**Background**

Field crews carry loads of a few kilograms to places that no vehicle reaches. They want a long-range FPV quadcopter, flown by a pilot who sees a live analogue picture from its nose. The operator runs the fleet itself and repairs it in the field, where hard landings are common. About 1,000 craft are needed a year.

**Goals**

- Carry 6 kg, strapped underneath.
- Hover with that load for at least 10 minutes on 80% of the batteries' charge.
- Give full thrust of at least 1.5 times the take-off weight.
- Hold picture and control over 10 km in line of sight.
- Let the crew set the camera's tilt by hand, from level to at least 35° up.
- Let the crew exchange a damaged arm, with its motor, within 15 minutes, using hand tools and no soldering.

**Constraints**

- With rotors turning, the craft must stay within a square of 850 × 850 mm.
- The bare craft, without batteries and load, may weigh at most 2.5 kg.
- Power comes from two of the operator's packs: 8S lithium polymer, 8 Ah, 33.6 V when full, 1.5 kg each, with XT60 plugs. They are held by straps of 20 mm webbing, 2 mm thick.
- The ground station receives video on 5.8 GHz and sends control on 915 MHz. The video antenna must be exchangeable on a standard SMA jack.
- The craft flies in dry weather, in air up to 35 °C. It must bear a full loaded hover in still air.
- It starts from the operator's stand, so it needs no legs.

## Design

**What 11.5 kg in the air asks**

At the brief's limits I lift 2.5 kg of craft, 3 kg of packs and 6 kg of load: 11.5 kg, or 113 N. Each rotor carries 28 N in hover, and needs 42 N for the thrust margin.

The propeller's size comes first. I estimate that a three-bladed 13 × 7 inch propeller lifts 27 N at 6,600 rpm for 0.56 N m, and 46 N at 8,600 rpm for 0.96 N m. Scaled to 28.2 N, hover takes 0.58 N m at 6,750 rpm, or 413 W at the shaft. Four of them, at 83% efficiency on 29.6 V, draw 67 A. The packs hold 16 Ah, so 80% lasts 16 × 0.8 / 67 × 60 = 11.5 minutes. A 10-inch propeller needs about 1.3 times the power for the same lift and gives 8.8 minutes: too short. A 15-inch one saves power, but with the same 90 mm between tips the craft spans 852 mm, and hover torque rises to about 0.67 N m. I take 13 inches. The shafts stand on a 420 mm square, so the swept outline is 420 + 330 = 750 mm.

The motor is a 4214 outrunner of 380 rpm a volt, rated 0.6 N m and 1.0 N m at peak. Its torque constant is 60 / (2π × 380) = 0.025 N m/A, so the peak takes 40 A. Diagonal rotors turn alike, so that yaw can be controlled apart from pitch and roll.

For the structure I take 48 N up at each motor on full packs, 100 N down on the bottom plate (6 kg at 1.7 g) and 110 N down on the deck (3 kg at 3.7 g).

**Arms that come off alone**

Three flat plates make the body. The arms lie between the bottom plate and the middle plate, and a 27 mm bay above them holds the electronics under the deck, which carries the packs. A frame cut in one piece would save bolts, but one bad landing would scrap all of it. Here each arm has two M4 bolts and a root that slides into a centre key.

I first consider phenolic laminate for everything. It routes cleanly and insulates, which suits plates that carry boards and battery terminals. As an arm of 16 × 10 mm it fails: at about 8 GPa, the 227 mm from outer bolt to motor bend by 17.5 mm under 48 N. In 6061-T6 the same arm bends 48 × 227³ / (3 × 69,000 × 1,333) = 2.0 mm; with the plates' give I expect 2.8. At the outer bolt's hole the stress is 48 × 227 / (11.8 × 10² / 6) = 55 MPa. Even three times that at the hole's edge, 165 MPa, stays below the yield of about 275. So the arms are milled aluminium, solid from root to motor, with one pocket underneath that runs from the motor's middle to the tip, and the plates are routed phenolic: 3 mm at the bottom, 4 in the middle, 2 for the deck.

The load hangs on straps through two windows in the bottom plate. The rim outside each is 7 mm wide and 58 long. Half of 100 N bends it to 50 × 58 / 8 / (7 × 3² / 6) = 35 MPa, and the laminate bears about 100.

**Motor and propeller**

I buy the wound stator, magnets and 696 bearings, and make the parts around them. The base is turned 7075, with a shoulder between its bearings. Thrust passes from the propeller's nut down the hardened shaft, through an end screw and brass washer into the lower bearing, and from the shoulder into the arm. One screw therefore frees the bell. An O-ring under the shaft's collar preloads both bearings.

The bell is a 7075 cap pressed and bonded into a steel ring of 49 mm outside and 45.6 bore. The ring carries the magnets' flux; thicker magnets would leave less steel for it. I estimate about 1.9 T in the ring, which is high but steady.

The propellers are moulded in PA6-GF30, 2,000 of each hand a year. A nut at 2.5 N m gives 2.5 / (0.2 × 0.006) = 2.1 kN. At a friction of 0.18 and a radius of 8 mm, the seat alone holds 3 N m against 1.0 at peak, and teeth in the bell bite into the hub as well. No key is needed while the nut stays tight. But the nylon creeps under it, and friction alone needs a third of the clamp: how much is left after hours of warm flight must be tested before release, and sets when the nut is drawn up again.

**Heat where no wind blows**

A speed controller on each arm would sit in the rotor's wash, but would be lost with the arm and would need battery wires out there. I put one four-channel controller in the body, 80 A a channel for seconds. Three phase wires run to each arm, through a plug pair and a lidded duct.

In hover no wash reaches the bay, and the controller loses about 18 W. A milled 6061 plate under the board takes the heat. Its four feet pass through the middle plate and press soft pads onto the arms, which become the cooling fins. I estimate that 13 W leave that way and 5 W from the board's open face, for 84 °C on a 35 °C day. That is for 11 kg in the air. At 11.5 kg, heat that grows only with the weight gives 35 + 49 × 11.5 / 11 = 86 °C, and heat that grows with its cube 35 + 49 × (11.5 / 11)³ = 91 °C. The processors bear 105 °C. A common harness socket bears only 85, so I take a socket and plug rated 105. The 3 W video transmitter is bought with its own blower.

The flight controller stands above on rubber grommets. The stack's screws end 6 mm below the deck, and the capacitors 7.2 mm below it, so a 2 mm strap passes under the deck even when it sags by the 1 mm I expect.

**Nose, tail and wires**

The camera hangs between two side plates, each with a pivot screw and a second screw in an arc slot. The slots limit the tilt to between 0 and 40°, and the four screws clamp it. At the tail a printed nylon mount carries two SMA jacks, one for the video antenna and one spare, and the control dipole. The antenna leans back 28°. Two XT60 plugs hang under the deck, and two pairs of 12 AWG wire run forward, tied to standoffs. Hover puts 34 A through each plug, rated 60.

**Building and mending**

The middle plate takes press nuts, heat sink and standoffs first, then key, arms and bottom plate from below. Motors are built and balanced aside, then screwed on. Boards, camera and tail follow, then the deck with its plugs, and the propellers last.

To change an arm, the crew parts its plug pair, peels the controller's half off the arm, takes out two bolts, slackens the others and slides the arm outward. A spare arm comes with motor, duct and plug half fitted, and takes over the propeller or a new one. The soft pad above the arm may need replacing.

**Check against the brief**

- Load of 6 kg: hover torque is 0.58 N m against 0.6 rated, a thin margin. To be tested.
- Thrust: 4 × 46 / 113 = 1.63 times take-off weight against 1.5. To be tested on a thrust stand.
- Hover: 11.5 minutes against 10, worked out from the same estimates. To be tested.
- Link over 10 km: to be tested.
- Camera tilt: met, 0 to 40° against 35, set by hand once a hexagon key has slackened the four screws.
- Arm exchange in 15 minutes: no soldering, and only a hexagon key and a 10 mm spanner for the propeller's nut; the time is to be tested.
- Outline: met, 750 mm of the 850 allowed. The antenna stays inside it.
- Bare mass: I budgeted 1.9 kg, but solid arms and heat sink bring my estimate to 2.2. To be weighed against 2.5.
- XT60 plugs, 20 mm straps, 5.8 GHz and 915 MHz radios, SMA jack: met. The deck's strap slots are 44 × 5 mm, for webbing of 20 × 2.
- Still air at 35 °C: to be tested. At 11.5 kg I estimate 86 to 91 °C on the speed controller, against 105 for its processors and harness socket.

Some weak spots remain, and the craft is not released before the first is mended, the arm's strain is measured, and the propellers' clamp and the end screws' locking patch are tested. Safe joining of the packs is missed: the battery rail has no switch or fuse, and with one pack in, the free plug is live; both packs must go in at the same voltage. Each pack's lead must get a fuse and an electronic switch that closes only on two packs of equal voltage, and opens when one is pulled on the ground. The model doesn't have them. Still to be worked out are parts that carry 77 A for seconds, a way out for the switch's heat at 34 A in still air, and a control that can't open it in flight. Blade pass in loaded hover is 3 × 6,750 / 60 = 338 Hz, and I expect an arm resonance a little above it, which loaded climbs will cross. The arm's strain must be measured on a tethered craft at all speeds up to full throttle, as its twist resonates lower down, and its section changed if it could crack. All end screws have right-hand threads, so on the two motors whose rotation tends to loosen them they rely on their locking patch. It must first be shown to hold at the motor's heat; if it doesn't, those two shafts and screws get left-hand threads. A used patch holds less, so a new screw goes in each time a bell comes off, and I send four spare ones with each craft. The motors are open to dust: how long their bearings last in it is to be found on a trial craft, and sealed ones go in if that is too short. The propeller's pitch advances only 0.178 × 143 = 25 m/s at 8,600 rpm, so this is a carrier, not a fast craft.

design.py (build123d, millimetres) builds the pieces and their assembly, and ends with product, the parts list, where each made piece names the folder of its shop programs. Its other words: bodies: what moves as one, the first standing still; joins: how the copies of a body hold; joints: a tree, each at 0 in the pose drawn; holds_by: the pair that keeps a setting, or hand, or load; flexible: thin and springy; stops: copies that meet at the end of a range; cables: drawn only; order: each copy with the way it comes from, and how far; show: about six seconds of the product at work; in_place: wound, tied or threaded where it sits; yearly: how many are made in a year; spec: the ratings, loads, sizes and flows of such a product; drives: what moves each axis; tools: tool points with their payload; balances: it walks, flies, swims or balances. Part 1 of 2:

FILE: design.py
"""ZAI P13: a 13-inch long-range FPV quadcopter. x is the craft's right, y its nose, z up."""
import functools
import math

from build123d import *


UP, DOWN = (0, 0, 1), (0, 0, -1)
ON = (Align.CENTER, Align.CENTER, Align.MIN)
UNDER = (Align.CENTER, Align.CENTER, Align.MAX)
SIDES = (1, -1)
QUADRANTS = ((1, 1), (-1, 1), (-1, -1), (1, -1))  # front right, front left, rear left, rear right
M2_HOLE, M25_HOLE, M3_HOLE, M4_HOLE = 2.2, 2.7, 3.2, 4.2
BUTTON_HEADS = {2.5: (4.7, 1.4, 1.5), 3: (5.7, 1.65, 2), 4: (7.6, 2.2, 2.5)}  # ISO 7380: diameter, height, key
SUNK_HEAD = 6.72  # ISO 10642 M3
WASHER_T = 0.8

# ---------------------------------------------------------------- frame
# With the plates' give, a motor rises 2.8 mm at full thrust (40 MPa in the arm), and the arm's twist is critical at 12,200 rpm, 1.4 x full throttle.
BOTTOM_T, ARM_T, MIDDLE_T, BAY_H, DECK_T = 3, 10, 4, 27, 2
Z_BOTTOM = BUTTON_HEADS[4][1] + WASHER_T
Z_ARM = Z_BOTTOM + BOTTOM_T
Z_MIDDLE = Z_ARM + ARM_T
Z_BAY = Z_MIDDLE + MIDDLE_T
Z_DECK = Z_BAY + BAY_H
Z_TOP = Z_DECK + DECK_T

MOTOR_R = 594 / 2
ARM_ANGLES = (45, 135, 225, 315)
ARM_W = 16
ARM_ROOT = [(14, 0, 3), (22, ARM_W / 2, 6)]  # corners as x, y, radius; the root sits in the key
ARM_END = [(268, ARM_W / 2, 25), (285, 16.5, 5), (MOTOR_R, 15, 20), (311, 17, 5), (349, 0, 3)]
ARM_BOLT_R = (38, 70)
# A pocket from below saves weight beyond the inner motor screws, where the arm carries little thrust or twist
ARM_POCKET_DEPTH, MOTOR_POCKET_D, POCKET_NECK = 8.5, 20, (26, 12)  # the neck runs between the outer screws
TIP_POCKET = [(312.5, -14, 3.5), (344, 0, 3.5), (312.5, 14, 3.5)]
MOTOR_PCD = 30  # four M4, the mount of 42 mm outrunners
SHAFT_WAY = 11  # room for the shaft's end screw
KEY_D, KEY_PLAY = 60, 0.1
CENTRE_WAY = 12  # vents and drains the room under the speed controller
PRESS_NUT_HOLE = 6.4  # broaching nut M4 for laminate
KEY_WAY = M4_HOLE  # a hexagon key reaches the stack screws through bottom plate and arms

STANDOFF_D, STANDOFF_THREAD = 6, 8.5
TAIL_POST, NOSE_POST, WING_POST, BAY_POST = (19, -171), (22.5, 170), (56, 63), (23, 68)
WING_POSTS, BAY_POSTS = ([(sx * x, sy * y) for sx, sy in QUADRANTS] for x, y in (WING_POST, BAY_POST))
FREE_POSTS = [(s * x, y) for x, y in (TAIL_POST, NOSE_POST) for s in SIDES] + BAY_POSTS  # no arm lies under these
STANDOFFS = WING_POSTS + FREE_POSTS

BOTTOM_QUARTER = [(16, 36, 10), (56, 66, 5), (61.5, 61, 5)]
SIDE_WINDOW = [(33, -4, 4), (54.5, -29, 2.5), (54.5, 29, 2.5), (33, 4, 4)]
NOSE = [(27.5, 175, 3), (18.5, 175, 2.5), (13.5, 163.5, 16)]
MIDDLE_HALF = [(11, -168, 5), (16, -176, 2), (22, -176, 3), (26.5, -166, 4), (26.5, -135, 4), (38, -125, 4), (38, -69, 4), (30, -62, 2), (30, -49, 2.5),
               (55, -70, 4), (62, -66, 4), (62, 66, 4), (55, 70, 4), (30, 49, 2.5), (30, 62, 2), (38, 69, 4), (38, 125, 4), (26.5, 135, 4), *NOSE]
MIDDLE_SLOT = [(28, 69, 1.5), (34, 73, 1.5), (34, 123, 1.5), (28, 128, 1.5)]
LIGHTENING = [(4, 80, 3), (19, 86, 3), (19, 132, 3), (4, 140, 3)]
SPINE_WINDOW, SPINE_WINDOW_Y, VTX_WINDOW = (26, 34, 6), 55, (16, 40, 4)  # they let air up to both ends of the speed controller and to the transmitter
DECK_HALF = [(11, -167, 5), (16, -176, 2), (22, -176, 3), (29, -164, 4), (29, -140, 3), (39, -132, 3), (39, -81, 16), (63, -70, 4),
             (63, 70, 4), (39, 81, 16), (39, 133, 3), (26.5, 143, 4), *NOSE]
DECK_END_SLOT = [(29, 71, 1.2), (35, 75, 1.2), (35, 129, 1.2), (29, 134, 1.2)]
DECK_WINDOW = [(31, -25, 2), (36, -19, 2), (36, 19, 2), (31, 25, 2), (26, 19, 2), (26, -19, 2)]
STRAP_SLOT, STRAP_X, STRAP_Y = (44, 5), 55.5, 34.5  # for 20 mm webbing
LEAD_HOLE, LEAD_HOLE_AT = 8, (10, 70)
GPS_HOLES = [(18, 132, M3_HOLE), (5, 126, M2_HOLE), (5, 137, M2_HOLE)]  # for an optional satellite receiver

PAD_T = 3
PAD_HALF = [(21, -5.5, 3), (24.5, -1, 3), (24.5, 5.5, 2), (13, 5.5, 4), (9, 3, 4)]
PAD_X, PAD_Y, END_PAD_Y = (10, 45.5), 35.5, 86

DUCT_W, DUCT_H, DUCT_WALL, DUCT_R, DUCT_L, DUCT_AT = 13, 9, 1, 1.2, 106, 150
DUCT_LIP, DUCT_GRIP, DUCT_LEG = 0.5, 0.1, 3  # the lid snaps under two lips, and spreads them a little, so that it can't slide
# All four plug pairs stand far enough out for their wires to clear the plate's corner, and 14 short of the duct, for the pins' 6 to pull out
PHASE_PLUG_AT, PHASE_CAP_L, PHASE_BODY_L, PHASE_SPIGOT, PHASE_CAP_END = 118, 11, 7, 5, 1.5
PHASE_CAP, PHASE_BODY, PHASE_MOUTH, PHASE_PIN_PITCH, PHASE_WIRE = (18, 10), (17, 9), (13.6, 6), 5, 3  # 16 AWG
PHASE_GRIP, PHASE_GRIP_AT = (4, 0.5, 4.5), 4.2  # a finger's recess in each flank

# ---------------------------------------------------------------- motor 4214; heights from the arm's top
BEARING_D, BEARING_BORE, BEARING_W, BEARING_INNER, BEARING_SHIELD = 15, 6, 5, 8.9, 9.4  # 696
BALL_D, BALL_PLAY = 2.8, 0.02
BEARING_Z = (0.5, 18.8)
BASE_D, BASE_T, SCALLOP_R, SCALLOP_AT = 39, 4.5, 9, 21
TUBE_D, TUBE_BORE, TUBE_STEP, TUBE_TOP = 19, 13, 21.5, BEARING_Z[1] + BEARING_W
STATOR_D, STATOR_H, STATOR_Z, SLOTS = 42, 14, 8.5, 12
YOKE_R, TOOTH_W, SHOE_R, SHOE_ANGLE, COIL_OUT = 12.3, 3.6, 19.6, 24, 2.5
LEAD_EXIT = 17
GLUE_GAP, PRESS, RING_PRESS = 0.03, 0.03, 0.06
BEARING_SEAT = BEARING_D - 0.01  # M7
POLES, AIR_GAP, MAGNET_W = 14, 0.3, 8
COMB_H, COMB_SLOT = 2, MAGNET_W + 0.1  # the cap's skirt ends in teeth that space the magnets
BELL_D, RING_BORE, RING_Z, RING_H = 49, 45.6, 6.5, 18  # the ring's wall carries the magnets' flux from pole to pole
CAP_Z = STATOR_Z + STATOR_H
CAP_SKIRT, CAP_WEB_Z, CAP_RIM_Z, CAP_CROWN_Z, SEAT_D, SEAT_Z = 44, 26.5, 28.2, 30.5, 20, 34
WINDOWS, WINDOW_R, SPOKE_W, WINDOW_CORNER = 6, (11.5, 21.5), 3.5, 2.2
SHAFT_D, SHAFT_COLLAR, SHAFT_TOP, SHAFT_THREAD, END_THREAD = 6, 8.4, 61, 10, 6.5
RELIEF_D, RELIEF_W, END_WASHER_T = 5.5, 1.2, 1.2
JOURNAL_D, HUB_SEAT_D = SHAFT_D - 0.01, SHAFT_D - 0.02  # sliding fits in the bearings (g6) and in the propeller's reamed bore
# The end washer takes the thrust on the lower inner ring. An O-ring in the relief under the shaft's collar presses on the upper one with about 35 N:
#   it preloads both bearings, and makes their inner rings turn with the shaft
RING_CORD, RING_SQUEEZED = 1.5, 1.2
SHAFT_END, SHAFT_COLLAR_Z = BEARING_Z[0], TUBE_TOP + RING_SQUEEZED
# The teeth round the seat stand above its middle, and sink into the hub by that much as the nut is drawn up
SERRATIONS, SERRATION_DEPTH, SERRATION_FROM, SERRATION_BITE, SEAT_LAND_D = 48, 0.4, 7.2, 0.15, 13
COLLAR_D, COLLAR_FLANGE, COLLAR_FLANGE_T, COLLAR_H, SLIP_BORE = 8, 13, 2, 7, 6.1

# ---------------------------------------------------------------- propeller 13 x 7, three blades
PROPELLER_D, BLADES, HUB_D, HUB_H, DRAFT = 330, 3, 21, 12, 1
HUB_POCKETS = 6
TOP_POCKET = (7.9, 2.6, 1.5, 0)  # place on the radius, diameter, depth, first angle; they lie outside the collar's flange
UNDER_POCKET = (6.9, 4.4, 9, 30)
BLADE_LAND = 0.8
BLADE = [  # radius; leading edge y, z; trailing edge y, z; thickness; camber
    (6, 6.2, 10.8, -6.2, 1.6, 4, 0.2), (26, 8.8, 11, -10.8, 1, 3.7, 0.9), (46, 10.1, 11, -13.6, 0.9, 3.1, 1.5), (66, 10.7, 11, -14.5, 1, 2.7, 1.7),
    (86, 10.7, 11, -13.9, 2.8, 2.4, 1.6), (106, 10.3, 10.9, -12.2, 4.8, 2.1, 1.4), (126, 9.4, 10.8, -9.9, 6.4, 1.8, 1.2), (146, 7.8, 10.6, -7.1, 7.7, 1.5, 0.9),
    (166, 5.4, 10.3, -3.6, 8.7, 1.1, 0.5)]  # 7 inches of pitch from 80 mm of radius outward; further in, the hub's height limits it
TIP_CORNERS = (6, 2)  # leading, trailing
BLADE_ANGLES = (88, 93, 92, 87.5)
SPIN = (-1, 1, -1, 1)

# ---------------------------------------------------------------- electronics bay
STACK_PITCH = 30.5  # standard flight stack, M3
STACK = [(sx * STACK_PITCH / 2, sy * STACK_PITCH / 2) for sx, sy in QUADRANTS]
BOARD_T, BOARD_CORNER, GROMMET_HOLE, GROMMET_D, GROMMET_FLANGE, M3_NUT_H = 1.6, 3, 4, 6.5, 2.5, 2.4
ESC_SIZE, FC_SIZE = (74, 94), (50, 50)
# The speed controller is bolted down on its heat sink, and only the flight controller floats on grommets. No wash reaches the bay in a hover, so the sink's
#   four feet pass through the middle plate onto the arms, which are its fins under the propellers. Of the 18 W of loaded hover they take 13 at 70 W/m2K, and the
#   board's open face 5 at 10 W/m2K. With the motors' seats 30 K warm, the board rises 49 K: 84 C on a 35 C day with 11 kg in the air, and 86 to 91 C with 11.5 kg, against 105 C for its processors and harness socket, and 125 for its capacitors.
SINK_T, SINK_NUT_WAY, SINK_WINDOW = 3, 10, (36, 22, 4)  # it lies on the middle plate, round the inner press nuts
SINK_QUARTER = [(11, 19.5, 4), (17, 34, 8), (40.5, 49.5, 4), (49.5, 40.5, 4), (40, 17, 8), (34, 8, 4)]
FOOT, FOOT_R, FOOT_PLAY = (17, 12, 2.5), sum(ARM_BOLT_R) / 2, 0.5  # length, width, corner; between the two bolts of an arm
FOOT_PAD_T, FOOT_PAD_SQUEEZED = 1.5, 1.2  # soft, so that the sink takes none of the frame's load
FOOT_H = MIDDLE_T - FOOT_PAD_SQUEEZED
GAP_PAD, GAP_PAD_X = (14, 43, 2.5), 27  # under the two rows of transistors
# The stack screws end 6 mm under the deck, and the capacitors 7: room for a 2 mm battery strap anywhere along its slots, and for the deck's 1 mm of sag.
STACK_SCREW_L = 25
Z_SINK = Z_BAY + SINK_T
Z_ESC = Z_SINK + M3_NUT_H
Z_FC = Z_ESC + BOARD_T + M3_NUT_H + GROMMET_FLANGE
PHASE_PAD_X, PHASE_PAD_Y = 31.2, (4.5, 11.5, 18.5)
BATTERY_PAD_X, BATTERY_PAD_Y = 14, -29.3  # plus on the right, minus on the left
SOCKET_H, SOCKET_L, SOCKET_INSET = 2.9, 6.5, 3.5  # 1 mm pitch, side entry
ESC_SOCKET = (0, ESC_SIZE[1] / 2 - SOCKET_INSET, 0)  # x, y, turn from facing the nose
FC_EDGE = FC_SIZE[0] / 2 - SOCKET_INSET
FC_SOCKETS = {"esc": (-4.5, FC_EDGE, 0), "camera": (6.5, FC_EDGE, 0), "receiver": (FC_EDGE, -7, -90), "video": (-FC_EDGE, -7, 90), "satellite": (-FC_EDGE, 5, 90)}
# Seven surface-mounted capacitors share the 20 A of ripple in loaded hover: 2.9 A each, of the 3.7 A that one bears at 24 kHz.
CAPACITOR_D, CAPACITOR_H, CAPACITOR_FOOT, CAPACITOR_X, CAPACITOR_Y = 10, 12.8, (10.3, 2), (15.5, 29.5), 40.7
CAPACITORS = [(s * x, CAPACITOR_Y) for x in CAPACITOR_X for s in SIDES] + [(s * CAPACITOR_X[1], -CAPACITOR_Y) for s in (1, 0, -1)]
BATTERY_WIRE, TIE_W, TIE_T, TIE_Z = 4.5, 2.5, 1, 35  # 12 AWG; each pair is tied to a standoff
VTX_SIZE, VTX_H, VTX_PITCH, VTX_Y = 34, 11, 25.5, -100  # standard transmitter mount, M2
# The transmitter has a blower of its own under its lid, since no wash cools it in a hover or on the ground
VTX_FIN_H, VTX_LID_T, VTX_INLET_D, BLOWER_D, BLOWER_HUB_D, BLOWER_BLADES, BLOWER_GAP = 4, 0.5, 17, 23, 10, 11, 0.5
VTX_SCREWS = [(sx * VTX_PITCH / 2, VTX_Y + sy * VTX_PITCH / 2) for sx, sy in QUADRANTS]
RECEIVER_SIZE, RECEIVER_Y = (13, 22, 4.5), -140
CAMERA_W, CAMERA_BACK, CAMERA_FRONT, LENS_D, LENS_END = 19, 7.5, 6, 14, 17  # standard micro camera, M2
CAMERA_Y, CAMERA_Z, CAMERA_TILT, CAMERA_RANGE, CAMERA_GUIDE = 160, 33, 15, 40, 6
CHEEK_T, TAB_L, TAB_Y, TAB_PLAY, TAB_PRESS, MORTISE_CUTTER = 2, 8, 154, 0.1, 0.04, 1.5  # the tabs are tight along their slots
CHEEK_X = (CAMERA_W + CHEEK_T) / 2
CAMERA_WASHER = (5, 2.2, 0.3)  # ISO 7089 M2

# ---------------------------------------------------------------- tail
XT60_X, XT60_Y, XT60_SCREWS, XT60_PINS, XT60_CUP_Z = 15, -152, 20.5, 7.2, -15  # XT60 panel plug
XT60_SHROUD, XT60_FLANGE, XT60_PLAY = (15.7, 8.2), (27, 12, 3), 0.2
XT60_BACK, XT60_WALL, XT60_CATCH_Z, XT60_COVER = -11, 0.8, -9, (-18.5, -8)
MOUNT_W, MOUNT_BACK, MOUNT_BACK_H, MOUNT_FRONT, MOUNT_WALL, MOUNT_SLOPE, MOUNT_CORNER = 26, -27.5, 9.3, 2, 2.5, 28, 1.5
SLEEVE_W, SLEEVE_BORE, SLEEVE_H = 9.5, 6.2, BAY_H - RING_SQUEEZED  # the deck presses an O-ring down on each sleeve
LID_L, LID_T, LID_SCREW, LID_PILOT, LID_HOLE, LID_SCREW_L = 23, 2.4, (9.5, 7.5), 1.7, 2.6, 13
LID_BOSS_D, LID_BOSS_H = 6, LID_T + 2.5  # its two screws stand on bosses
SMA_D, SMA_HEX, SMA_AT, SMA_OUT, SMA_TAIL, SMA_NUT_H = 6.35, 8, (6, 17), 9.5, 8, 1.6  # SMA bulkhead jack, 1/4-36
SMA_HEX_H, SMA_PLAY = 2, 0.2  # its hexagon lies in a pocket under the antenna plate, and can't turn
DIPOLE_L, DIPOLE_WIRE, DIPOLE_HUB, DIPOLE_HUB_L, DIPOLE_Y = 141, 1.4, 5, 22, -18.5
# A screwed keeper clamps the dipole's hub under the mount, between two end walls
KEEPER_FRONT, KEEPER_GAP, KEEPER_Z, KEEPER_SCREW_L, KEEPER_SCREWS = -10, 0.3, -3.8, 9.5, [(-5, -24), (5, -13.3)]
SMA_PLUG_Z, SMA_PLUG_L = 2.6, 9
STEM_D, STEM_L, STEM_BEND_R, STEM_BEND, RADOME_D, RADOME_H = 3.8, 93, 400, 6, 14, 19
LID_SEAT = Plane(Pos(0, MOUNT_BACK, MOUNT_BACK_H) * Rot(MOUNT_SLOPE, 0, 0))


# ---------------------------------------------------------------- sketch helpers
def outline(corners, plane=Plane.XY):
    """A face through corners (x, y, radius)."""
    with BuildSketch() as sketch:
        Polygon(*[c[:2] for c in corners], align=None)
        for x, y, radius in corners:
            if radius:
                fillet(sketch.vertices().sort_by_distance((x, y, 0))[0], radius)
    return plane * sketch.sketch


def flipped(corners, sx=1, sy=1):
    return [(sx * x, sy * y, r) for x, y, r in corners]


def both_sides(half):
    return half + flipped(half[::-1], sx=-1)


def section(points):
    """Half the section of a round piece, as (radius, height)."""
    return outline([(r, z, 0) for r, z in points], Plane.XZ)


def polar(radius, angle):
    return radius * math.cos(math.radians(angle)), radius * math.sin(math.radians(angle))


def sector(inner, outer, angle):
    with BuildSketch() as sketch:
        with BuildLine():
            arcs = [CenterArc((0, 0), r, -angle / 2, angle) for r in (inner, outer)]
            for end in (0, 1):
                Line(arcs[0] @ end, arcs[1] @ end)
        make_face()
    return sketch.sketch


def arm_outline():
    half = ARM_ROOT + ARM_END
    return outline(half + flipped(half[-2:0:-1], sy=-1))


def arm_pocket():
    with BuildSketch() as pocket:
        add(outline(TIP_POCKET))
        with Locations((MOTOR_R, 0)):
            Circle(MOTOR_POCKET_D / 2)
            Rectangle(*POCKET_NECK, align=(Align.MIN, Align.CENTER))
    return pocket.sketch


def xt60_outline(grow=0):
    """The keyed shape of an XT60: the minus end is bevelled."""
    x, y, bevel, r = XT60_SHROUD[0] / 2 + grow, XT60_SHROUD[1] / 2 + grow, 2.4, 1 + max(grow, -0.5)
    return outline([(x, -y, r), (x, y, r), (bevel - x, y, r), (-x, y - bevel, r), (-x, bevel - y, r), (bevel - x, -y, r)])


def on_slope(along, above):
    """y and z of a point on the tail mount, measured from the plane of the jacks' shoulders."""
    p = LID_SEAT.from_local_coords((0, along, above))
    return p.Y, p.Z


def mortise():
    """The slot for a tab. Its corners are relieved sideways, so that both ends are flat."""
    with BuildSketch() as slot:
        Rectangle(*TAB_SLOT)
        with GridLocations(0, TAB_L - MORTISE_CUTTER, 1, 2):
            SlotCenterToCenter(TAB_SLOT[0], MORTISE_CUTTER)
    return slot.sketch


def sink_feet(grow=0):
    """The heat sink's four feet, one over each arm."""
    length, width, corner = FOOT
    with BuildSketch() as feet:
        with PolarLocations(FOOT_R, len(ARM_ANGLES), ARM_ANGLES[0]):
            RectangleRounded(length + 2 * grow, width + 2 * grow, corner + grow)
    return feet.sketch


ARM_BOLTS = [polar(r, a) for a in ARM_ANGLES for r in ARM_BOLT_R]
MOTOR_SCREWS = [polar(MOTOR_PCD / 2, a) for a in ARM_ANGLES]
TAB_SLOTS = [(s * CHEEK_X, TAB_Y) for s in SIDES]
TAB_SLOT = (CHEEK_T + TAB_PLAY, TAB_L)
XT60_PLACES = [(s * XT60_X, XT60_Y) for s in SIDES]
XT60_HOLES = [(x + s * XT60_SCREWS / 2, y) for x, y in XT60_PLACES for s in SIDES]


# ---------------------------------------------------------------- frame
def make_arm():
    with BuildPart() as arm:
        extrude(arm_outline(), ARM_T, UP)
        with Locations(*[(r, 0) for r in ARM_BOLT_R], *[(MOTOR_R + x, y) for x, y in MOTOR_SCREWS]):
            Hole(M4_HOLE / 2)
        with Locations((MOTOR_R, 0)):
            Hole(SHAFT_WAY / 2)
        with Locations((math.hypot(*STACK[0]), 0)):
            Hole(KEY_WAY / 2)
        extrude(arm_pocket(), ARM_POCKET_DEPTH, UP, mode=Mode.SUBTRACT)
    return arm.part


def make_centre_key():
    socket = offset(arm_outline(), KEY_PLAY)
    with BuildPart() as key:
        with BuildSketch():
            Circle(KEY_D / 2)
            with PolarLocations(0, len(ARM_ANGLES), ARM_ANGLES[0]):
                add(socket, mode=Mode.SUBTRACT)
        extrude(amount=ARM_T)
        Hole(CENTRE_WAY / 2)
    return key.part


def make_bottom_plate():
    with BuildPart() as plate:
        extrude(outline(both_sides(BOTTOM_QUARTER + flipped(BOTTOM_QUARTER[::-1], sy=-1))), BOTTOM_T, UP)
        for s in SIDES:
            extrude(outline(flipped(SIDE_WINDOW, s)), BOTTOM_T, UP, mode=Mode.SUBTRACT)
        with Locations(*ARM_BOLTS):
            Hole(M4_HOLE / 2)
        with Locations(*STACK):
            Hole(KEY_WAY / 2)
        Hole(CENTRE_WAY / 2)
    return plate.part


def make_middle_plate():
    with BuildPart() as plate:
        extrude(outline(both_sides(MIDDLE_HALF)), MIDDLE_T, UP)
        for s in SIDES:
            for opening in (SIDE_WINDOW, LIGHTENING, MIDDLE_SLOT, flipped(MIDDLE_SLOT, sy=-1)):
                extrude(outline(flipped(opening, s)), MIDDLE_T, UP, mode=Mode.SUBTRACT)
        with BuildSketch():
            with Locations(*TAB_SLOTS):
                add(mortise())
            with GridLocations(0, 2 * SPINE_WINDOW_Y, 1, 2):
                RectangleRounded(*SPINE_WINDOW)
            with Locations((0, VTX_Y)):
                RectangleRounded(*VTX_WINDOW)
        extrude(amount=MIDDLE_T, mode=Mode.SUBTRACT)
        extrude(sink_feet(FOOT_PLAY), MIDDLE_T, UP, mode=Mode.SUBTRACT)
        with Locations(*ARM_BOLTS):
            Hole(PRESS_NUT_HOLE / 2)
        with Locations(*VTX_SCREWS):
            Hole(M2_HOLE / 2)
        Hole(CENTRE_WAY / 2)
        with Locations(*FREE_POSTS):
            Hole(M3_HOLE / 2)
        with Locations(*[Pos(*p) * Rot(180, 0, 0) for p in WING_POSTS + STACK]):  # the arms lie under these heads
            CounterSinkHole(M3_HOLE / 2, SUNK_HEAD / 2, counter_sink_angle=90)
    return plate.part


def make_deck():
    with BuildPart() as deck:
        extrude(outline(both_sides(DECK_HALF)), DECK_T, UP)
        for s in SIDES:
            for opening in (DECK_WINDOW, DECK_END_SLOT, flipped(DECK_END_SLOT, sy=-1)):
                extrude(outline(flipped(opening, s)), DECK_T, UP, mode=Mode.SUBTRACT)
        with BuildSketch():
            with GridLocations(STRAP_X, 2 * STRAP_Y, 3, 2):
                SlotOverall(*STRAP_SLOT, rotation=90)
            with Locations(*TAB_SLOTS):
                add(mortise())
            with Locations(*XT60_PLACES):  # the screws stand in notches of the cut-out: holes would leave a thin web
                add(xt60_outline(XT60_PLAY))
                SlotCenterToCenter(XT60_SCREWS, M25_HOLE)
        extrude(amount=DECK_T, mode=Mode.SUBTRACT)
        with GridLocations(2 * LEAD_HOLE_AT[0], 2 * LEAD_HOLE_AT[1], 2, 2):
            Hole(LEAD_HOLE / 2)
        with Locations(*STANDOFFS):
            Hole(M3_HOLE / 2)
        for x, y, d in GPS_HOLES:
            with Locations((x, y), (-x, y)):
                Hole(d / 2)
    return deck.part


def make_camera_plate():
    """Lies flat about the camera's pivot: x toward the nose, y up."""
    low, high, tab, relief = Z_BAY - CAMERA_Z, Z_DECK - CAMERA_Z, TAB_Y - CAMERA_Y, 1.1
    tab_l, tabs_h = TAB_L + TAB_PRESS, MIDDLE_T + BAY_H + DECK_T
    with BuildPart() as plate:
        with BuildSketch():
            add(outline([(-16, low, 1), (4, low, 1), (9, -6, 4), (9, 5, 4), (4, high, 1), (-16, high, 1), (-11, 0, 12)]))
            with Locations((tab, low - MIDDLE_T)):
                RectangleRounded(tab_l, tabs_h, 0.5, align=(Align.CENTER, Align.MIN))
            with Locations(*[(tab + s * (tab_l / 2 + relief), y) for s in SIDES for y in (low, high)]):
                Circle(relief, mode=Mode.SUBTRACT)  # lets the shoulders seat
            SlotArc(Edge.make_circle(CAMERA_GUIDE, Plane.XY, -90, CAMERA_RANGE - 90), 2.1, mode=Mode.SUBTRACT)
        extrude(amount=CHEEK_T)
        Hole(2.1 / 2)  # the camera turns on an M2 screw
    return plate.part


def make_standoff():
    with BuildPart() as post:
        Cylinder(STANDOFF_D / 2, BAY_H, align=ON)
        chamfer(post.edges().filter_by(GeomType.CIRCLE), 0.3)
        Hole(2.5 / 2)
        with Locations((0, 0, 0), (0, 0, BAY_H - STANDOFF_THREAD)):
            Cylinder(3 / 2, STANDOFF_THREAD, align=ON, mode=Mode.SUBTRACT)  # M3
    return post.part


def make_battery_pad():
    with BuildPart() as pad:
        extrude(outline(both_sides(PAD_HALF)), PAD_T, UP)
    return pad.part


def make_wire_duct():
    side, top = DUCT_W / 2, DUCT_H - DUCT_WALL
    wall, catch = side - DUCT_WALL, top - DUCT_WALL
    half = [(side, 0, DUCT_R), (side, top, 0), (wall - DUCT_LIP, top, 0.4), (wall - DUCT_LIP, catch, 0), (wall, catch, 0), (wall, DUCT_WALL, 0.5)]
    with BuildPart() as duct:
        extrude(outline(both_sides(half), Plane.YZ), DUCT_L, (1, 0, 0))
    return duct.part


def make_duct_lid():
    """A thumb presses it on over the motor's leads; it peels off from one end, once a nail has eased a wall outward."""
    side, under, play = DUCT_W / 2, DUCT_H - DUCT_WALL, 0.05
    barb, leg, catch, end = side - DUCT_WALL - play, side - DUCT_WALL - DUCT_LIP + DUCT_GRIP, under - DUCT_WALL - play, under - DUCT_LEG
    half = [(side, DUCT_H, 0.8), (side, under, 0), (leg, under, 0), (leg, catch, 0), (barb, catch, 0), (barb, catch - 0.4, 0), (leg - 0.3, end, 0),
            (leg - DUCT_WALL, end, 0), (leg - DUCT_WALL, under, 0.5)]
    with BuildPart() as lid:
        extrude(outline(both_sides(half), Plane.YZ), DUCT_L, (1, 0, 0))
    return lid.part


def dipole_seat():
    """The room for the dipole's hub, and for its wire through the end walls."""
    with BuildPart() as seat:
        with Locations(Pos(0, DIPOLE_Y, 0) * Rot(0, 90, 0)):
            Cylinder(DIPOLE_HUB / 2, DIPOLE_HUB_L + 0.2)
            Cylinder(DIPOLE_WIRE / 2 + 0.3, MOUNT_W)
    return seat.part


def make_tail_mount():
    """Its origin lies on the bay's floor, between the rear standoffs."""
    shoulder, seat = LID_L + 0.3, -SMA_HEX_H
    height, floor, roof = on_slope(shoulder, LID_T)[1], on_slope(13.5, -14.5), on_slope(21.8, -4)
    side = [(MOUNT_FRONT, 0), (MOUNT_FRONT, height), on_slope(shoulder, LID_T), on_slope(shoulder, seat), on_slope(seat * math.tan(math.radians(MOUNT_SLOPE)), seat), (MOUNT_BACK, 0)]
    room = [on_slope(13.5, 1), floor, (MOUNT_FRONT + 1, floor[1]), (MOUNT_FRONT + 1, roof[1]), roof, on_slope(21.8, 1)]
    with BuildPart() as mount:
        extrude(outline([(*p, 0) for p in side], Plane.YZ), MOUNT_W / 2, both=True)
        with BuildSketch():
            with Locations((0, MOUNT_BACK)):
                RectangleRounded(MOUNT_W, 2 * MOUNT_W, MOUNT_CORNER, align=(Align.CENTER, Align.MIN))
        extrude(amount=BAY_H, mode=Mode.INTERSECT)
        with Locations((0, -0.5, 0)):
            Box(2 * TAIL_POST[0], 2 * MOUNT_FRONT + 1, height, align=ON)
        with BuildSketch():
            with GridLocations(2 * TAIL_POST[0], 0, 2, 1):
                RectangleRounded(SLEEVE_W, SLEEVE_W, 2)
        extrude(amount=SLEEVE_H)
        with Locations(*[Pos(s * TAIL_POST[0], 0, 0) * Rot(180, 0, 0) for s in SIDES]):
            CounterSinkHole(SLEEVE_BORE / 2, SLEEVE_BORE / 2 + 0.5, counter_sink_angle=90)
        extrude(outline([(*p, 0) for p in room], Plane.YZ), MOUNT_W / 2 - MOUNT_WALL, both=True, mode=Mode.SUBTRACT)
        add(dipole_seat(), mode=Mode.SUBTRACT)
        with Locations((0, DIPOLE_Y, 0)):
            Box(3, 14, 5.5, align=(Align.CENTER, Align.MIN, Align.MIN), mode=Mode.SUBTRACT)  # way for the dipole's lead
        with BuildSketch(LID_SEAT):
            with Locations(*[(s * LID_SCREW[0], LID_SCREW[1]) for s in SIDES]):
                Circle(LID_PILOT / 2)
        extrude(amount=LID_BOSS_H - LID_SCREW_L - 1, mode=Mode.SUBTRACT)
        with Locations(*KEEPER_SCREWS):
            Cylinder(LID_PILOT / 2, KEEPER_Z + KEEPER_SCREW_L + 1, align=ON, mode=Mode.SUBTRACT)
    return mount.part


def make_dipole_keeper():
    with BuildPart() as keeper:
        with BuildSketch(Plane.XY.offset(KEEPER_Z)):
            with Locations((0, MOUNT_BACK)):
                RectangleRounded(MOUNT_W, KEEPER_FRONT - MOUNT_BACK, MOUNT_CORNER, align=(Align.CENTER, Align.MIN))
        extrude(amount=-KEEPER_Z - KEEPER_GAP)
        chamfer(keeper.edges().group_by(Axis.Z)[0], 1)
        add(dipole_seat(), mode=Mode.SUBTRACT)
        with Locations(*KEEPER_SCREWS):
            Hole(LID_HOLE / 2)
    return keeper.part


def make_antenna_plate():
    jacks = [(s * SMA_AT[0], SMA_AT[1]) for s in SIDES]
    with BuildPart() as lid:
        with BuildSketch(Plane.XY.offset(-SMA_HEX_H)):
            RectangleRounded(MOUNT_W, LID_L, MOUNT_CORNER, align=(Align.CENTER, Align.MIN))
        extrude(amount=SMA_HEX_H + LID_T)
        chamfer(lid.edges().group_by(Axis.Z)[-1], 0.4)
        with BuildSketch():
            with Locations(*jacks):
                RegularPolygon((SMA_HEX + SMA_PLAY) / 2, 6, major_radius=False)
        extrude(amount=-SMA_HEX_H, mode=Mode.SUBTRACT)
        with Locations(*jacks):
            Hole(6.7 / 2)
        with Locations(*[(s * LID_SCREW[0], LID_SCREW[1]) for s in SIDES]):
            Cylinder(LID_BOSS_D / 2, LID_BOSS_H, align=ON)
            Hole(LID_HOLE / 2)
        fillet(lid.edges().group_by(Axis.Z)[-1].sort_by(SortBy.RADIUS)[-2:], 0.6)
    return lid.part


# ---------------------------------------------------------------- motor
def make_motor_base():
    seat, bore, tube, lead = BEARING_SEAT / 2, TUBE_BORE / 2, TUBE_D / 2, 0.3
    low, high = BEARING_Z[0] + BEARING_W, BEARING_Z[1]
    with BuildPart() as base:
        revolve(section([(seat + lead, 0), (BASE_D / 2, 0), (BASE_D / 2, BASE_T - 1), (BASE_D / 2 - 1, BASE_T), (TUBE_STEP / 2, BASE_T), (TUBE_STEP / 2, STATOR_Z),
                         (tube, STATOR_Z), (tube, TUBE_TOP - 0.5), (tube - 0.5, TUBE_TOP), (seat + lead, TUBE_TOP), (seat, TUBE_TOP - lead), (seat, high),
                         (bore, high), (bore, low), (seat, low), (seat, lead)]), Axis.Z)
        with PolarLocations(SCALLOP_AT, len(MOTOR_SCREWS)):  # air and the leads pass between the feet
            Hole(SCALLOP_R)
        with Locations(*MOTOR_SCREWS):
            Hole(4 / 2)  # M4
    return base.part


def bell_window():
    """The opening between two spokes."""
    with BuildSketch() as window:
        add(sector(*WINDOW_R, 360 / WINDOWS))
        with PolarLocations(0, 2, -180 / WINDOWS, 720 / WINDOWS):
            Rectangle(BELL_D, SPOKE_W, mode=Mode.SUBTRACT)
        fillet(window.vertices(), WINDOW_CORNER)
    return window.sketch


def serration():
    """The groove between two teeth of the propeller's seat, along x."""
    half = [(0, SEAT_Z - SERRATION_DEPTH), (1.5 * SERRATION_DEPTH, SEAT_Z + SERRATION_DEPTH / 2), (0, SEAT_Z + SERRATION_DEPTH / 2)]
    plane = Plane.YZ.offset(SERRATION_FROM)
    with BuildPart() as groove:
        extrude(outline([(*p, 0) for p in half[:2]] + [(-half[1][0], half[1][1], 0)], plane), SEAT_D / 2, (1, 0, 0))
        revolve(outline([(*p, 0) for p in half], plane), Axis((SERRATION_FROM, 0, 0), UP), 180)
    return groove.part


def make_bell_cap():
    bore, spigot, rim, ring_top = SHAFT_D / 2, (RING_BORE + RING_PRESS) / 2, BELL_D / 2, RING_Z + RING_H
    end, land = CAP_Z - COMB_H, SEAT_Z - SERRATION_BITE
    groove = serration()
    with BuildPart() as cap:
        revolve(section([(bore + 0.3, CAP_WEB_Z), (CAP_SKIRT / 2, CAP_WEB_Z), (CAP_SKIRT / 2, end), (spigot - 0.3, end), (spigot, end + 0.3), (spigot, ring_top),
                         (rim, ring_top), (rim, CAP_RIM_Z - 0.7), (rim - 0.7, CAP_RIM_Z), (SEAT_D / 2 + 1, CAP_CROWN_Z), (SEAT_D / 2, CAP_CROWN_Z + 1),
                         (SEAT_D / 2, SEAT_Z - 0.3), (SEAT_D / 2 - 0.3, SEAT_Z), (SEAT_LAND_D / 2, SEAT_Z), (SEAT_LAND_D / 2, land), (bore, land), (bore, CAP_WEB_Z + 0.3)]), Axis.Z)
        with BuildSketch():
            with PolarLocations(0, WINDOWS):
                add(bell_window())
        extrude(amount=SEAT_Z, mode=Mode.SUBTRACT)
        with BuildSketch(Plane.XY.offset(CAP_Z)):
            with PolarLocations(CAP_SKIRT / 2, POLES):
                Rectangle(4, COMB_SLOT)
        extrude(amount=-COMB_H, mode=Mode.SUBTRACT)
        with PolarLocations(0, SERRATIONS):
            add(groove, mode=Mode.SUBTRACT)
    return cap.part


def make_flux_ring():
    with BuildPart() as ring:
        with Locations((0, 0, RING_Z)):
            Cylinder(BELL_D / 2, RING_H, align=ON)
        Hole(RING_BORE / 2)
        chamfer(ring.edges().group_by(Axis.Z)[0].sort_by(SortBy.RADIUS)[-1], 0.4)
        chamfer(ring.edges().group_by(Axis.Z)[-1].sort_by(SortBy.RADIUS)[0], 0.3)
    return ring.part


def make_motor_shaft():
    r, journal, seat, collar, relief, end = HUB_SEAT_D / 2, JOURNAL_D / 2, (SHAFT_D + PRESS) / 2, SHAFT_COLLAR / 2, RELIEF_D / 2, SHAFT_END
    groove, step = SHAFT_COLLAR_Z - RELIEF_W, SEAT_Z - SERRATION_BITE
    with BuildPart() as shaft:
        revolve(section([(0, end + END_THREAD + 2.5), (1.25, end + END_THREAD + 1.75), (1.25, end + END_THREAD), (1.5, end + END_THREAD), (1.5, end),  # M3
                         (journal - 0.3, end), (journal, end + 0.3), (journal, groove), (relief, groove), (relief, SHAFT_COLLAR_Z),  # in two 696 bearings
                         (collar, SHAFT_COLLAR_Z), (collar, CAP_WEB_Z), (relief, CAP_WEB_Z), (relief, CAP_WEB_Z + RELIEF_W),
                         (seat, CAP_WEB_Z + RELIEF_W), (seat, step), (r, step), (r, SHAFT_TOP - 0.7), (r - 0.7, SHAFT_TOP), (0, SHAFT_TOP)]), Axis.Z)  # M6
    return shaft.part


def make_end_washer():
    with BuildPart() as washer:
        Cylinder(SHAFT_COLLAR / 2, END_WASHER_T, align=ON)
        Hole(M3_HOLE / 2)
    return washer.part


def make_propeller_collar():
    with BuildPart() as collar:
        Cylinder(COLLAR_FLANGE / 2, COLLAR_FLANGE_T, align=ON)
        Cylinder(COLLAR_D / 2, COLLAR_H, align=ON)
        Hole(SLIP_BORE / 2)
    return collar.part


def make_stator_core():
    with BuildPart() as core:
        with BuildSketch(Plane.XY.offset(STATOR_Z)):
            Circle(YOKE_R)
            with PolarLocations(0, SLOTS):
                Rectangle(SHOE_R + 0.5, TOOTH_W, align=(Align.MIN, Align.CENTER))
                add(sector(SHOE_R, STATOR_D / 2, SHOE_ANGLE))
            Circle(TUBE_D / 2 + GLUE_GAP, mode=Mode.SUBTRACT)
        extrude(amount=STATOR_H)
    return core.part


def make_stator_winding():
    middle, low = STATOR_Z + STATOR_H / 2, STATOR_Z - COIL_OUT
    with BuildPart() as coil:
        for r, width, less in ((YOKE_R + 0.5, 6.4, 1.6), (SHOE_R - 0.6, 8.8, 0)):
            with BuildSketch(Plane.YZ.offset(r)):
                with Locations((0, middle)):
                    RectangleRounded(width, STATOR_H + 2 * COIL_OUT - less, 2.4)
        loft()
        with Locations((0, 0, middle)):
            Box(STATOR_D, TOOTH_W, STATOR_H, mode=Mode.SUBTRACT)
    with BuildPart() as winding:
        with PolarLocations(0, SLOTS):
            add(coil.part)
        with BuildSketch(Plane.XY.offset(low - 0.4)):  # the links between the coils
            Circle(LEAD_EXIT - 0.5)
            Circle(LEAD_EXIT - 2.5, mode=Mode.SUBTRACT)
        extrude(amount=1.8)
        with Locations((1.5 - LEAD_EXIT, 0, low - 0.2)):  # the three phase ends
            Box(3, 9.4, 4.4, align=UNDER)
    return winding.part


def make_magnet():
    with BuildPart() as magnet:
        with BuildSketch(Plane.XY.offset(STATOR_Z)):
            add(sector(STATOR_D / 2 + AIR_GAP, RING_BORE / 2 - GLUE_GAP, 360 / POLES))
            Rectangle(BELL_D, MAGNET_W, mode=Mode.INTERSECT)
        extrude(amount=STATOR_H)
    return magnet.part


def make_balance_putty():
    """A dab inside the cap's skirt, where spinning presses it home. The balancer gives its size and place"""
    with BuildPart() as putty:
        extrude(Pos(0, 0, CAP_Z + 0.5) * sector(CAP_SKIRT / 2 - 1, CAP_SKIRT / 2 - GLUE_GAP, 12), 3, UP)
    return putty.part


def o_ring(bore):
    with BuildPart() as part:
        Torus((bore + RING_CORD) / 2, RING_CORD / 2)
    return part.part


def ring(outer, bore, height):
    with BuildPart() as part:
        Cylinder(outer / 2, height, align=ON)
        Hole(bore / 2)
    return part.part


def bearing_ring(outer, bore, ball, mode):
    with BuildPart() as race:
        add(ring(outer, bore, BEARING_W))
        with Locations((0, 0, BEARING_W / 2)):
            Torus((BEARING_D + BEARING_BORE) / 4, ball / 2, mode=mode)
    return race.part


def make_bearing_outer():
    return bearing_ring(BEARING_D, BEARING_SHIELD, BALL_D, Mode.ADD)


def make_bearing_inner():
    return bearing_ring(BEARING_INNER, BEARING_BORE, BALL_D + 2 * BALL_PLAY, Mode.SUBTRACT)


# ---------------------------------------------------------------- propellers
def aerofoil(radius, lead_y, lead_z, trail_y, trail_z, thickness, camber):
    """A blade's section, with a narrow land at both edges."""
    swell = (thickness - BLADE_LAND) / 2
    with BuildSketch(Plane.YZ.offset(radius)) as foil:
        with BuildLine():
            skins = [Bezier(*[(lead_y + (trail_y - lead_y) * k / 3, lead_z + (trail_z - lead_z) * k / 3 + arch * camber + side * (BLADE_LAND / 2 + full * swell))
                              for k, (arch, full) in enumerate(((0, 0), (4 / 3, 1.9), (4 / 3, 0.6), (0, 0)))]) for side in SIDES]
            for end in (0, 1):
                Line(skins[0] @ end, skins[1] @ end)
        make_face()
    return foil.sketch.faces()[0]


@functools.cache
def solid_propeller():
    """Hub and blades for turning anticlockwise, before the hub is cored."""
    with BuildPart() as blade:
        loft([aerofoil(*row) for row in BLADE])
        tip, (_, lead, _, trail, *_) = PROPELLER_D / 2, BLADE[-1]
        plan = [(0, HUB_D, 0), (tip - 20, HUB_D, 0), (tip, lead - 1.5, TIP_CORNERS[0]), (tip, trail + 0.3, TIP_CORNERS[1]), (tip - 20, -HUB_D, 0), (0, -HUB_D, 0)]
        extrude(outline(plan), HUB_H, UP, mode=Mode.INTERSECT)
    with BuildPart() as propeller:
        Cone(HUB_D / 2, HUB_D / 2 - HUB_H * math.tan(math.radians(DRAFT)), HUB_H, align=ON)
        with PolarLocations(0, BLADES):
            add(blade.part)
    return propeller.part


def hub_cores(top):
    """The pockets of the hub's top, or those of its underside."""
    taper, (radius, d, depth, first) = math.tan(math.radians(DRAFT)), TOP_POCKET if top else UNDER_POCKET
    with BuildPart() as cores:
        with Locations(Pos(0, 0, HUB_H) * Rot(180, 0, 0) if top else Pos()):
            with PolarLocations(radius, HUB_POCKETS, first):
                Cone(d / 2, d / 2 - depth * taper, depth, align=ON)
    return cores.part


@functools.cache
def make_propeller_ccw():
    with BuildPart() as propeller:
        add(solid_propeller())
        for top in (True, False):
            add(hub_cores(top), mode=Mode.SUBTRACT)
        Hole(SHAFT_D / 2)  # reamed, so that it centres on the shaft
    return propeller.part


def make_propeller_cw():
    with BuildPart() as propeller:
        add(make_propeller_ccw())
        mirror(about=Plane.XZ, mode=Mode.REPLACE)
    return propeller.part


# ---------------------------------------------------------------- boards
def stack_board(size, hole):
    with BuildPart() as board:
        with BuildSketch():
            RectangleRounded(*size, BOARD_CORNER)
        extrude(amount=BOARD_T)
        with Locations(*STACK):
            Hole(hole / 2)
    return board.part


def make_speed_controller():
    return stack_board(ESC_SIZE, M3_HOLE)


def make_flight_controller():
    return stack_board(FC_SIZE, GROMMET_HOLE)


def make_heat_sink():
    """Its origin is the middle of the face that lies on the middle plate."""
    with BuildPart() as sink:
        extrude(outline(both_sides(SINK_QUARTER + flipped(SINK_QUARTER[::-1], sy=-1))), SINK_T, UP)
        extrude(sink_feet(), FOOT_H, DOWN)
        with BuildSketch():
            RectangleRounded(*SINK_WINDOW)
        extrude(amount=SINK_T, mode=Mode.SUBTRACT)
        with PolarLocations(ARM_BOLT_R[0], len(ARM_ANGLES), ARM_ANGLES[0]):
            Hole(SINK_NUT_WAY / 2)
        with Locations(*STACK):
            Hole(M3_HOLE / 2)
    return sink.part

# ---------------------------------------------------------------- bought units
def make_grommet():
    with BuildPart() as grommet:
        for z in (BOARD_T, -GROMMET_FLANGE):
            with Locations((0, 0, z)):
                Cylinder(GROMMET_D / 2, GROMMET_FLANGE, align=ON)
        Cylinder(GROMMET_HOLE / 2, BOARD_T, align=ON)
        Hole(3.1 / 2)
    return grommet.part


def signal_socket(ways):
    """A socket of 1 mm pitch with its keyed plug, which faces +y."""
    with BuildPart() as socket:
        with Locations((0, 0.3, 0)):
            Box(ways + 2, 4.4, SOCKET_H, align=ON)
        with Locations((0, SOCKET_L / 2 + 0.2, SOCKET_H / 2)):
            Box(ways + 1, 2, SOCKET_H - 0.7)
    return socket.part


def make_harness_socket():
    return signal_socket(8)


def make_signal_socket():
    return signal_socket(4)


def make_video_socket():
    """Five ways, so that no 5 V lead mates with its 12 V."""
    return signal_socket(5)


def make_gap_pad():
    with BuildPart() as pad:
        Box(*GAP_PAD, align=ON)
    return pad.part


def make_foot_pad():
    with BuildPart() as pad:
        with BuildSketch():
            RectangleRounded(*FOOT)
        extrude(amount=FOOT_PAD_T)
    return pad.part


def make_capacitor():
    with BuildPart() as capacitor:
        Cylinder(CAPACITOR_D / 2, CAPACITOR_H, align=ON)
        fillet(capacitor.edges().sort_by(Axis.Z)[-1], 0.6)
        Box(CAPACITOR_FOOT[0], *CAPACITOR_FOOT, align=ON)
    return capacitor.part


def make_cable_tie():
    """Drawn tight aslant round a standoff, which is at its origin, and two battery wires that cross it."""
    r = STANDOFF_D / 2
    post, wires = (size * math.sqrt(2) + TIE_W / 2 for size in (r, BATTERY_WIRE))
    bundle = outline([(r, -post, 2.5), (r, post, 2.5), (-r - BATTERY_WIRE, wires + 0.5, 2.2), (-r - BATTERY_WIRE, -wires - 0.5, 2.2)])
    with BuildPart() as tie:
        with BuildSketch():
            add(bundle)
            offset(amount=TIE_T)
            add(bundle, mode=Mode.SUBTRACT)
        extrude(amount=TIE_W / 2, both=True)
        with Locations((r, 0, 0)):
            Box(3.6, 5, 4.7, align=(Align.MIN, Align.CENTER, Align.CENTER))
    return tie.part


def make_video_transmitter():
    """Air comes in through the lid, and leaves fore and aft between the fins."""
    floor = VTX_H - VTX_LID_T - VTX_FIN_H
    with BuildPart() as vtx:
        with BuildSketch(Plane.XY.offset(1.5)):
            RectangleRounded(VTX_SIZE, VTX_SIZE, 3)
        extrude(amount=VTX_H - 1.5)
        with Locations((0, 0, floor)):
            with GridLocations(3, 0, 9, 1):
                Box(1.8, VTX_SIZE, VTX_FIN_H, align=ON, mode=Mode.SUBTRACT)  # cooling fins
            Cylinder(BLOWER_D / 2 + BLOWER_GAP, VTX_FIN_H, align=ON, mode=Mode.SUBTRACT)
            Cylinder(VTX_INLET_D / 2, VTX_H - floor, align=ON, mode=Mode.SUBTRACT)
            Cylinder(BLOWER_HUB_D / 2, VTX_FIN_H - BLOWER_GAP, align=ON)
        with Locations((0, 0, floor + BLOWER_GAP)):
            with PolarLocations(BLOWER_D / 2, BLOWER_BLADES):
                Box((BLOWER_D - BLOWER_HUB_D) / 2 + 1, 0.6, VTX_FIN_H - 2 * BLOWER_GAP, align=(Align.MAX, Align.CENTER, Align.MIN))
        with GridLocations(VTX_PITCH, VTX_PITCH, 2, 2):
            Cylinder(2.5, 1.5, align=ON)
            Cylinder(1, 5, align=ON, mode=Mode.SUBTRACT)
    return vtx.part


def make_receiver():
    with BuildPart() as receiver:
        Box(*RECEIVER_SIZE, align=ON)
        fillet(receiver.edges().filter_by(Axis.Y), 1)
    return receiver.part


def make_camera():
    """Looks along +y from its pivot."""
    with BuildPart() as camera:
        with BuildSketch(Plane.XZ.offset(CAMERA_BACK)):
            RectangleRounded(CAMERA_W, CAMERA_W, 1.5)
        extrude(amount=-CAMERA_BACK - CAMERA_FRONT)
        for d, start, end in ((LENS_D - 2, CAMERA_FRONT, LENS_END), (LENS_D, LENS_END - 5, LENS_END)):
            with BuildSketch(Plane.XZ.offset(-start)):
                Circle(d / 2)
            extrude(amount=start - end)
        with Locations((0, LENS_END + 7, 0)):
            Sphere(8.5, mode=Mode.SUBTRACT)
        for s in SIDES:
            with BuildSketch(Plane.YZ.offset(s * CAMERA_W / 2)):
                with Locations((0, 0), (0, -CAMERA_GUIDE)):
                    Circle(1)
            extrude(amount=-s * 4, mode=Mode.SUBTRACT)
    return camera.part


def cover_catch(radius, length):
    """A bead across the middle of each flat side of an XT60."""
    with BuildPart() as beads:
        with BuildSketch(Plane.YZ):
            with Locations(*[(s * (XT60_SHROUD[1] / 2 + 0.1), XT60_CATCH_Z) for s in SIDES]):
                Circle(radius)
        extrude(amount=length / 2, both=True)
    return beads.part


def make_power_plug():
    """Its flange lies under the deck."""
    with BuildPart() as plug:
        with BuildSketch():
            RectangleRounded(*XT60_FLANGE[:2], 4)
        extrude(amount=-XT60_FLANGE[2])
        extrude(Pos(0, 0, DECK_T + 1) * xt60_outline(), DECK_T + 1 - XT60_BACK, DOWN)
        extrude(Pos(0, 0, DECK_T + 1) * xt60_outline(-XT60_WALL), 8, DOWN, mode=Mode.SUBTRACT)
        with GridLocations(XT60_SCREWS, 0, 2, 1):
            Hole(2.5 / 2)
        with GridLocations(XT60_PINS, 0, 2, 1):
            Hole(3.5 / 2)
        add(cover_catch(0.55, 2.4), mode=Mode.SUBTRACT)
    return plug.part


def make_power_pin():
    with BuildPart() as pin:
        revolve(section([(0, 1), (1.3, 1), (1.75, 0.4), (1.75, XT60_BACK), (2.2, XT60_BACK), (2.2, XT60_CUP_Z - 2.5), (0, XT60_CUP_Z - 2.5)]), Axis.Z)
    return pin.part


def make_plug_cover():
    """Clips over the solder cups; the wires leave toward the nose."""
    low, high = XT60_COVER
    with BuildPart() as cover:
        extrude(Pos(0, 0, high) * xt60_outline(0.1 + XT60_WALL), high - low, DOWN)
        extrude(Pos(0, 0, high) * xt60_outline(0.1), high - low - XT60_WALL, DOWN, mode=Mode.SUBTRACT)
        with BuildSketch(Plane.XZ):
            with Locations(*[(s * XT60_PINS / 2, high) for s in SIDES]):
                SlotCenterToCenter(2 * (high - XT60_CUP_Z), BATTERY_WIRE + 0.3, rotation=90)
        extrude(amount=-XT60_SHROUD[1], mode=Mode.SUBTRACT)
        add(cover_catch(0.5, 2))
    return cover.part


def phase_half(mode):
    """One half of a phase plug pair, from the mating face along +x."""
    with BuildPart() as half:
        for size, start, length in ((PHASE_BODY, 0, PHASE_BODY_L), (PHASE_MOUTH, PHASE_BODY_L, PHASE_SPIGOT)):
            with BuildSketch(Plane.YZ.offset(start)):
                RectangleRounded(*size, 2)
            extrude(amount=length)
        with BuildSketch(Plane.YZ):  # the rim at the mating face
            RectangleRounded(*PHASE_CAP, 2.5)
        extrude(amount=1.5)
        with Locations(*[(PHASE_GRIP_AT, s * (PHASE_BODY[0] - PHASE_GRIP[1]) / 2, 0) for s in SIDES]):
            Box(*PHASE_GRIP, mode=Mode.SUBTRACT)
        with BuildSketch(Plane.YZ):
            with GridLocations(PHASE_PIN_PITCH, 0, 3, 1):
                Circle(3.5 / 2)
        extrude(amount=-6 if mode == Mode.ADD else 6, mode=mode)
    return half.part


def make_phase_plug():
    return phase_half(Mode.ADD)


def make_phase_socket():
    return phase_half(Mode.SUBTRACT)


def make_phase_cap():
    with BuildPart() as cap:
        with BuildSketch(Plane.YZ.offset(PHASE_BODY_L)):
            RectangleRounded(*PHASE_CAP, 2.5)
            with GridLocations(PHASE_PIN_PITCH, 0, 3, 1):
                Circle(PHASE_WIRE / 2 + 0.2, mode=Mode.SUBTRACT)
        extrude(amount=PHASE_CAP_L)
        chamfer(cap.faces().sort_by(Axis.X)[-1].outer_wire().edges(), 0.8)
        with BuildSketch(Plane.YZ.offset(PHASE_BODY_L)):
            RectangleRounded(*PHASE_MOUTH, 2)
        extrude(amount=PHASE_CAP_L - PHASE_CAP_END, mode=Mode.SUBTRACT)
    return cap.part


def make_sma_jack():
    with BuildPart() as jack:
        with BuildSketch():
            RegularPolygon(SMA_HEX / 2, 6, major_radius=False)
        extrude(amount=-SMA_HEX_H)
        Cylinder(2, SMA_TAIL, align=UNDER)
        Cylinder(SMA_D / 2, SMA_OUT, align=ON)
        with Locations((0, 0, SMA_OUT)):
            Cylinder(2.3, 2, align=UNDER, mode=Mode.SUBTRACT)
    return jack.part


def make_sma_nut():
    return hexagon_nut(SMA_D, SMA_HEX, SMA_NUT_H)


def make_antenna_plug():
    with BuildPart() as plug:
        add(hexagon_nut(SMA_D, SMA_HEX, SMA_PLUG_L - 2))
        with Locations((0, 0, SMA_OUT - LID_T - SMA_PLUG_Z)):
            Cylinder(3.6, SMA_PLUG_L - SMA_OUT + LID_T + SMA_PLUG_Z, align=ON)
    return plug.part


def stem_end():
    """Where the stem's bend ends, and the way it points there."""
    out, up = polar(STEM_BEND_R, STEM_BEND)
    return Pos(0, STEM_BEND_R - out, STEM_L + up) * Rot(-STEM_BEND, 0, 0)


def make_antenna_stem():
    with BuildPart() as stem:
        with BuildLine(Plane.YZ):
            Line((0, 0), (0, STEM_L))
            JernArc((0, STEM_L), (0, 1), STEM_BEND_R, -STEM_BEND)
        with BuildSketch():
            Circle(STEM_D / 2)
        sweep()
        revolve(section([(0, 0), (3.2, 0), (3.2, 16), (2.4, 20), (2.4, 26), (0, 26)]), Axis.Z)  # the shrunk sleeve
    return stem.part


def make_antenna_radome():
    r = RADOME_D / 2
    with BuildPart() as radome:
        revolve(outline([(0, 0, 0), (2.6, 0, 0), (2.6, 2, 0), (r, 4.5, 2), (r, RADOME_H - 4.4, 0), (r - 0.3, RADOME_H - 4.2, 0), (r, RADOME_H - 4, 0),
                         (r, RADOME_H, 1.5), (0, RADOME_H, 0)], Plane.XZ), Axis.Z)
    return radome.part


def make_dipole():
    with BuildPart() as dipole:
        with BuildSketch(Plane.YZ):
            Circle(DIPOLE_WIRE / 2)
        extrude(amount=DIPOLE_L / 2, both=True)
        with BuildSketch(Plane.YZ):
            Circle(DIPOLE_HUB / 2)
        extrude(amount=DIPOLE_HUB_L / 2, both=True)
        for s in SIDES:
            with BuildSketch(Plane.YZ.offset(s * DIPOLE_L / 2)):
                Circle(1.4)
            extrude(amount=-s * 12)
    return dipole.part


# ---------------------------------------------------------------- fasteners
def screw(d, length, head, key):
    """head: its section from the shank outward and up to the axis; key: the socket's size."""
    with BuildPart() as part:
        revolve(outline([(0, -length, 0), (0.38 * d, -length, 0), (d / 2, 0.12 * d - length, 0), *head], Plane.XZ), Axis.Z)
        with BuildSketch(Plane.XY.offset(head[-1][1])):
            RegularPolygon(key / 2, 6, major_radius=False)
        extrude(amount=-0.4 * d, mode=Mode.SUBTRACT)
    return part.part


def button_screw(d, length):
    head, height, key = BUTTON_HEADS[d]
    return screw(d, length, [(d / 2, 0, 0), (head / 2, 0, 0), (head / 2, 0.15 * height, 0), (0.34 * head, height, 0.8 * height), (0, height, 0)], key)


def sunk_screw(length):
    return screw(3, length, [(1.5, 1.5 - SUNK_HEAD / 2, 0), (SUNK_HEAD / 2, 0, 0), (0, 0, 0)], 2)


def m2_screw(length):
    return screw(2, length, [(1, 0, 0), (1.9, 0, 0), (1.9, 2, 0.2), (0, 2, 0)], 1.5)


def tapping_screw(length):
    with BuildPart() as part:
        revolve(outline([(0, -length, 0), (0.2, -length, 0), (1.1, 1.8 - length, 0), (1.1, 0, 0), (2.1, 0, 0), (2.1, 1.8, 0.9), (0, 1.8, 0)], Plane.XZ), Axis.Z)
        with Locations((0, 0, 1.8)):
            with PolarLocations(0, 2, 0, 180):
                Box(2.2, 0.5, 1, align=UNDER, mode=Mode.SUBTRACT)
    return part.part


def hexagon_nut(d, flats, height, crown=0):
    """crown: the height of a lock nut's collar."""
    r, corner = flats / 2, 0.1 * flats
    with BuildPart() as nut:
        with BuildSketch():
            RegularPolygon(r, 6, major_radius=False, rotation=30)
        extrude(amount=height)
        revolve(section([(0, 0), (r - 0.1, 0), (r + corner, corner * 0.6), (r + corner, height - corner * 0.6), (r - 0.1, height), (0, height)]), Axis.Z, mode=Mode.INTERSECT)
        if crown:
            revolve(outline([(0, height, 0), (0.94 * r, height, 0), (0.94 * r, height + crown, 0.5 * crown), (0, height + crown, 0)], Plane.XZ), Axis.Z)
        Hole(d / 2)
    return nut.part


def make_press_nut():
    with BuildPart() as nut:
        Cylinder(8.7 / 2, 2, align=ON)
        Cylinder(PRESS_NUT_HOLE / 2 + 0.02, 1.5, align=UNDER)  # its knurl, 6.8 across, cuts into the plate
        Hole(4 / 2)
    return nut.part


# ---------------------------------------------------------------- places
OVER = Rot(180, 0, 0)
ARMS = [Rot(0, 0, a) for a in ARM_ANGLES]
MOTORS = [arm * Pos(MOTOR_R, 0, Z_MIDDLE) for arm in ARMS]
ROTORS = [Pos(motor.position) * Rot(0, 0, a) for motor, a in zip(MOTORS, BLADE_ANGLES)]
PHASE_PLUGS = [arm * Pos(PHASE_PLUG_AT, 0, Z_MIDDLE + PHASE_CAP[1] / 2) for arm in ARMS]
PADS = [Pos(s * x, t * PAD_Y, Z_TOP) * Rot(0, 0, s * turn) for x, turn in zip(PAD_X, (-90, 90)) for s, t in QUADRANTS]
PADS += [Pos(0, s * END_PAD_Y, Z_TOP) * Rot(0, 0, 90 + 90 * s) for s in SIDES]
TAIL = Pos(0, TAIL_POST[1], Z_BAY)
LID = TAIL * LID_SEAT.location
JACKS = [LID * Pos(s * SMA_AT[0], SMA_AT[1], 0) for s in (-1, 1)]
ANTENNA = JACKS[0] * Pos(0, 0, LID_T + SMA_PLUG_Z)
CAMERA = Pos(0, CAMERA_Y, CAMERA_Z) * Rot(CAMERA_TILT, 0, 0)
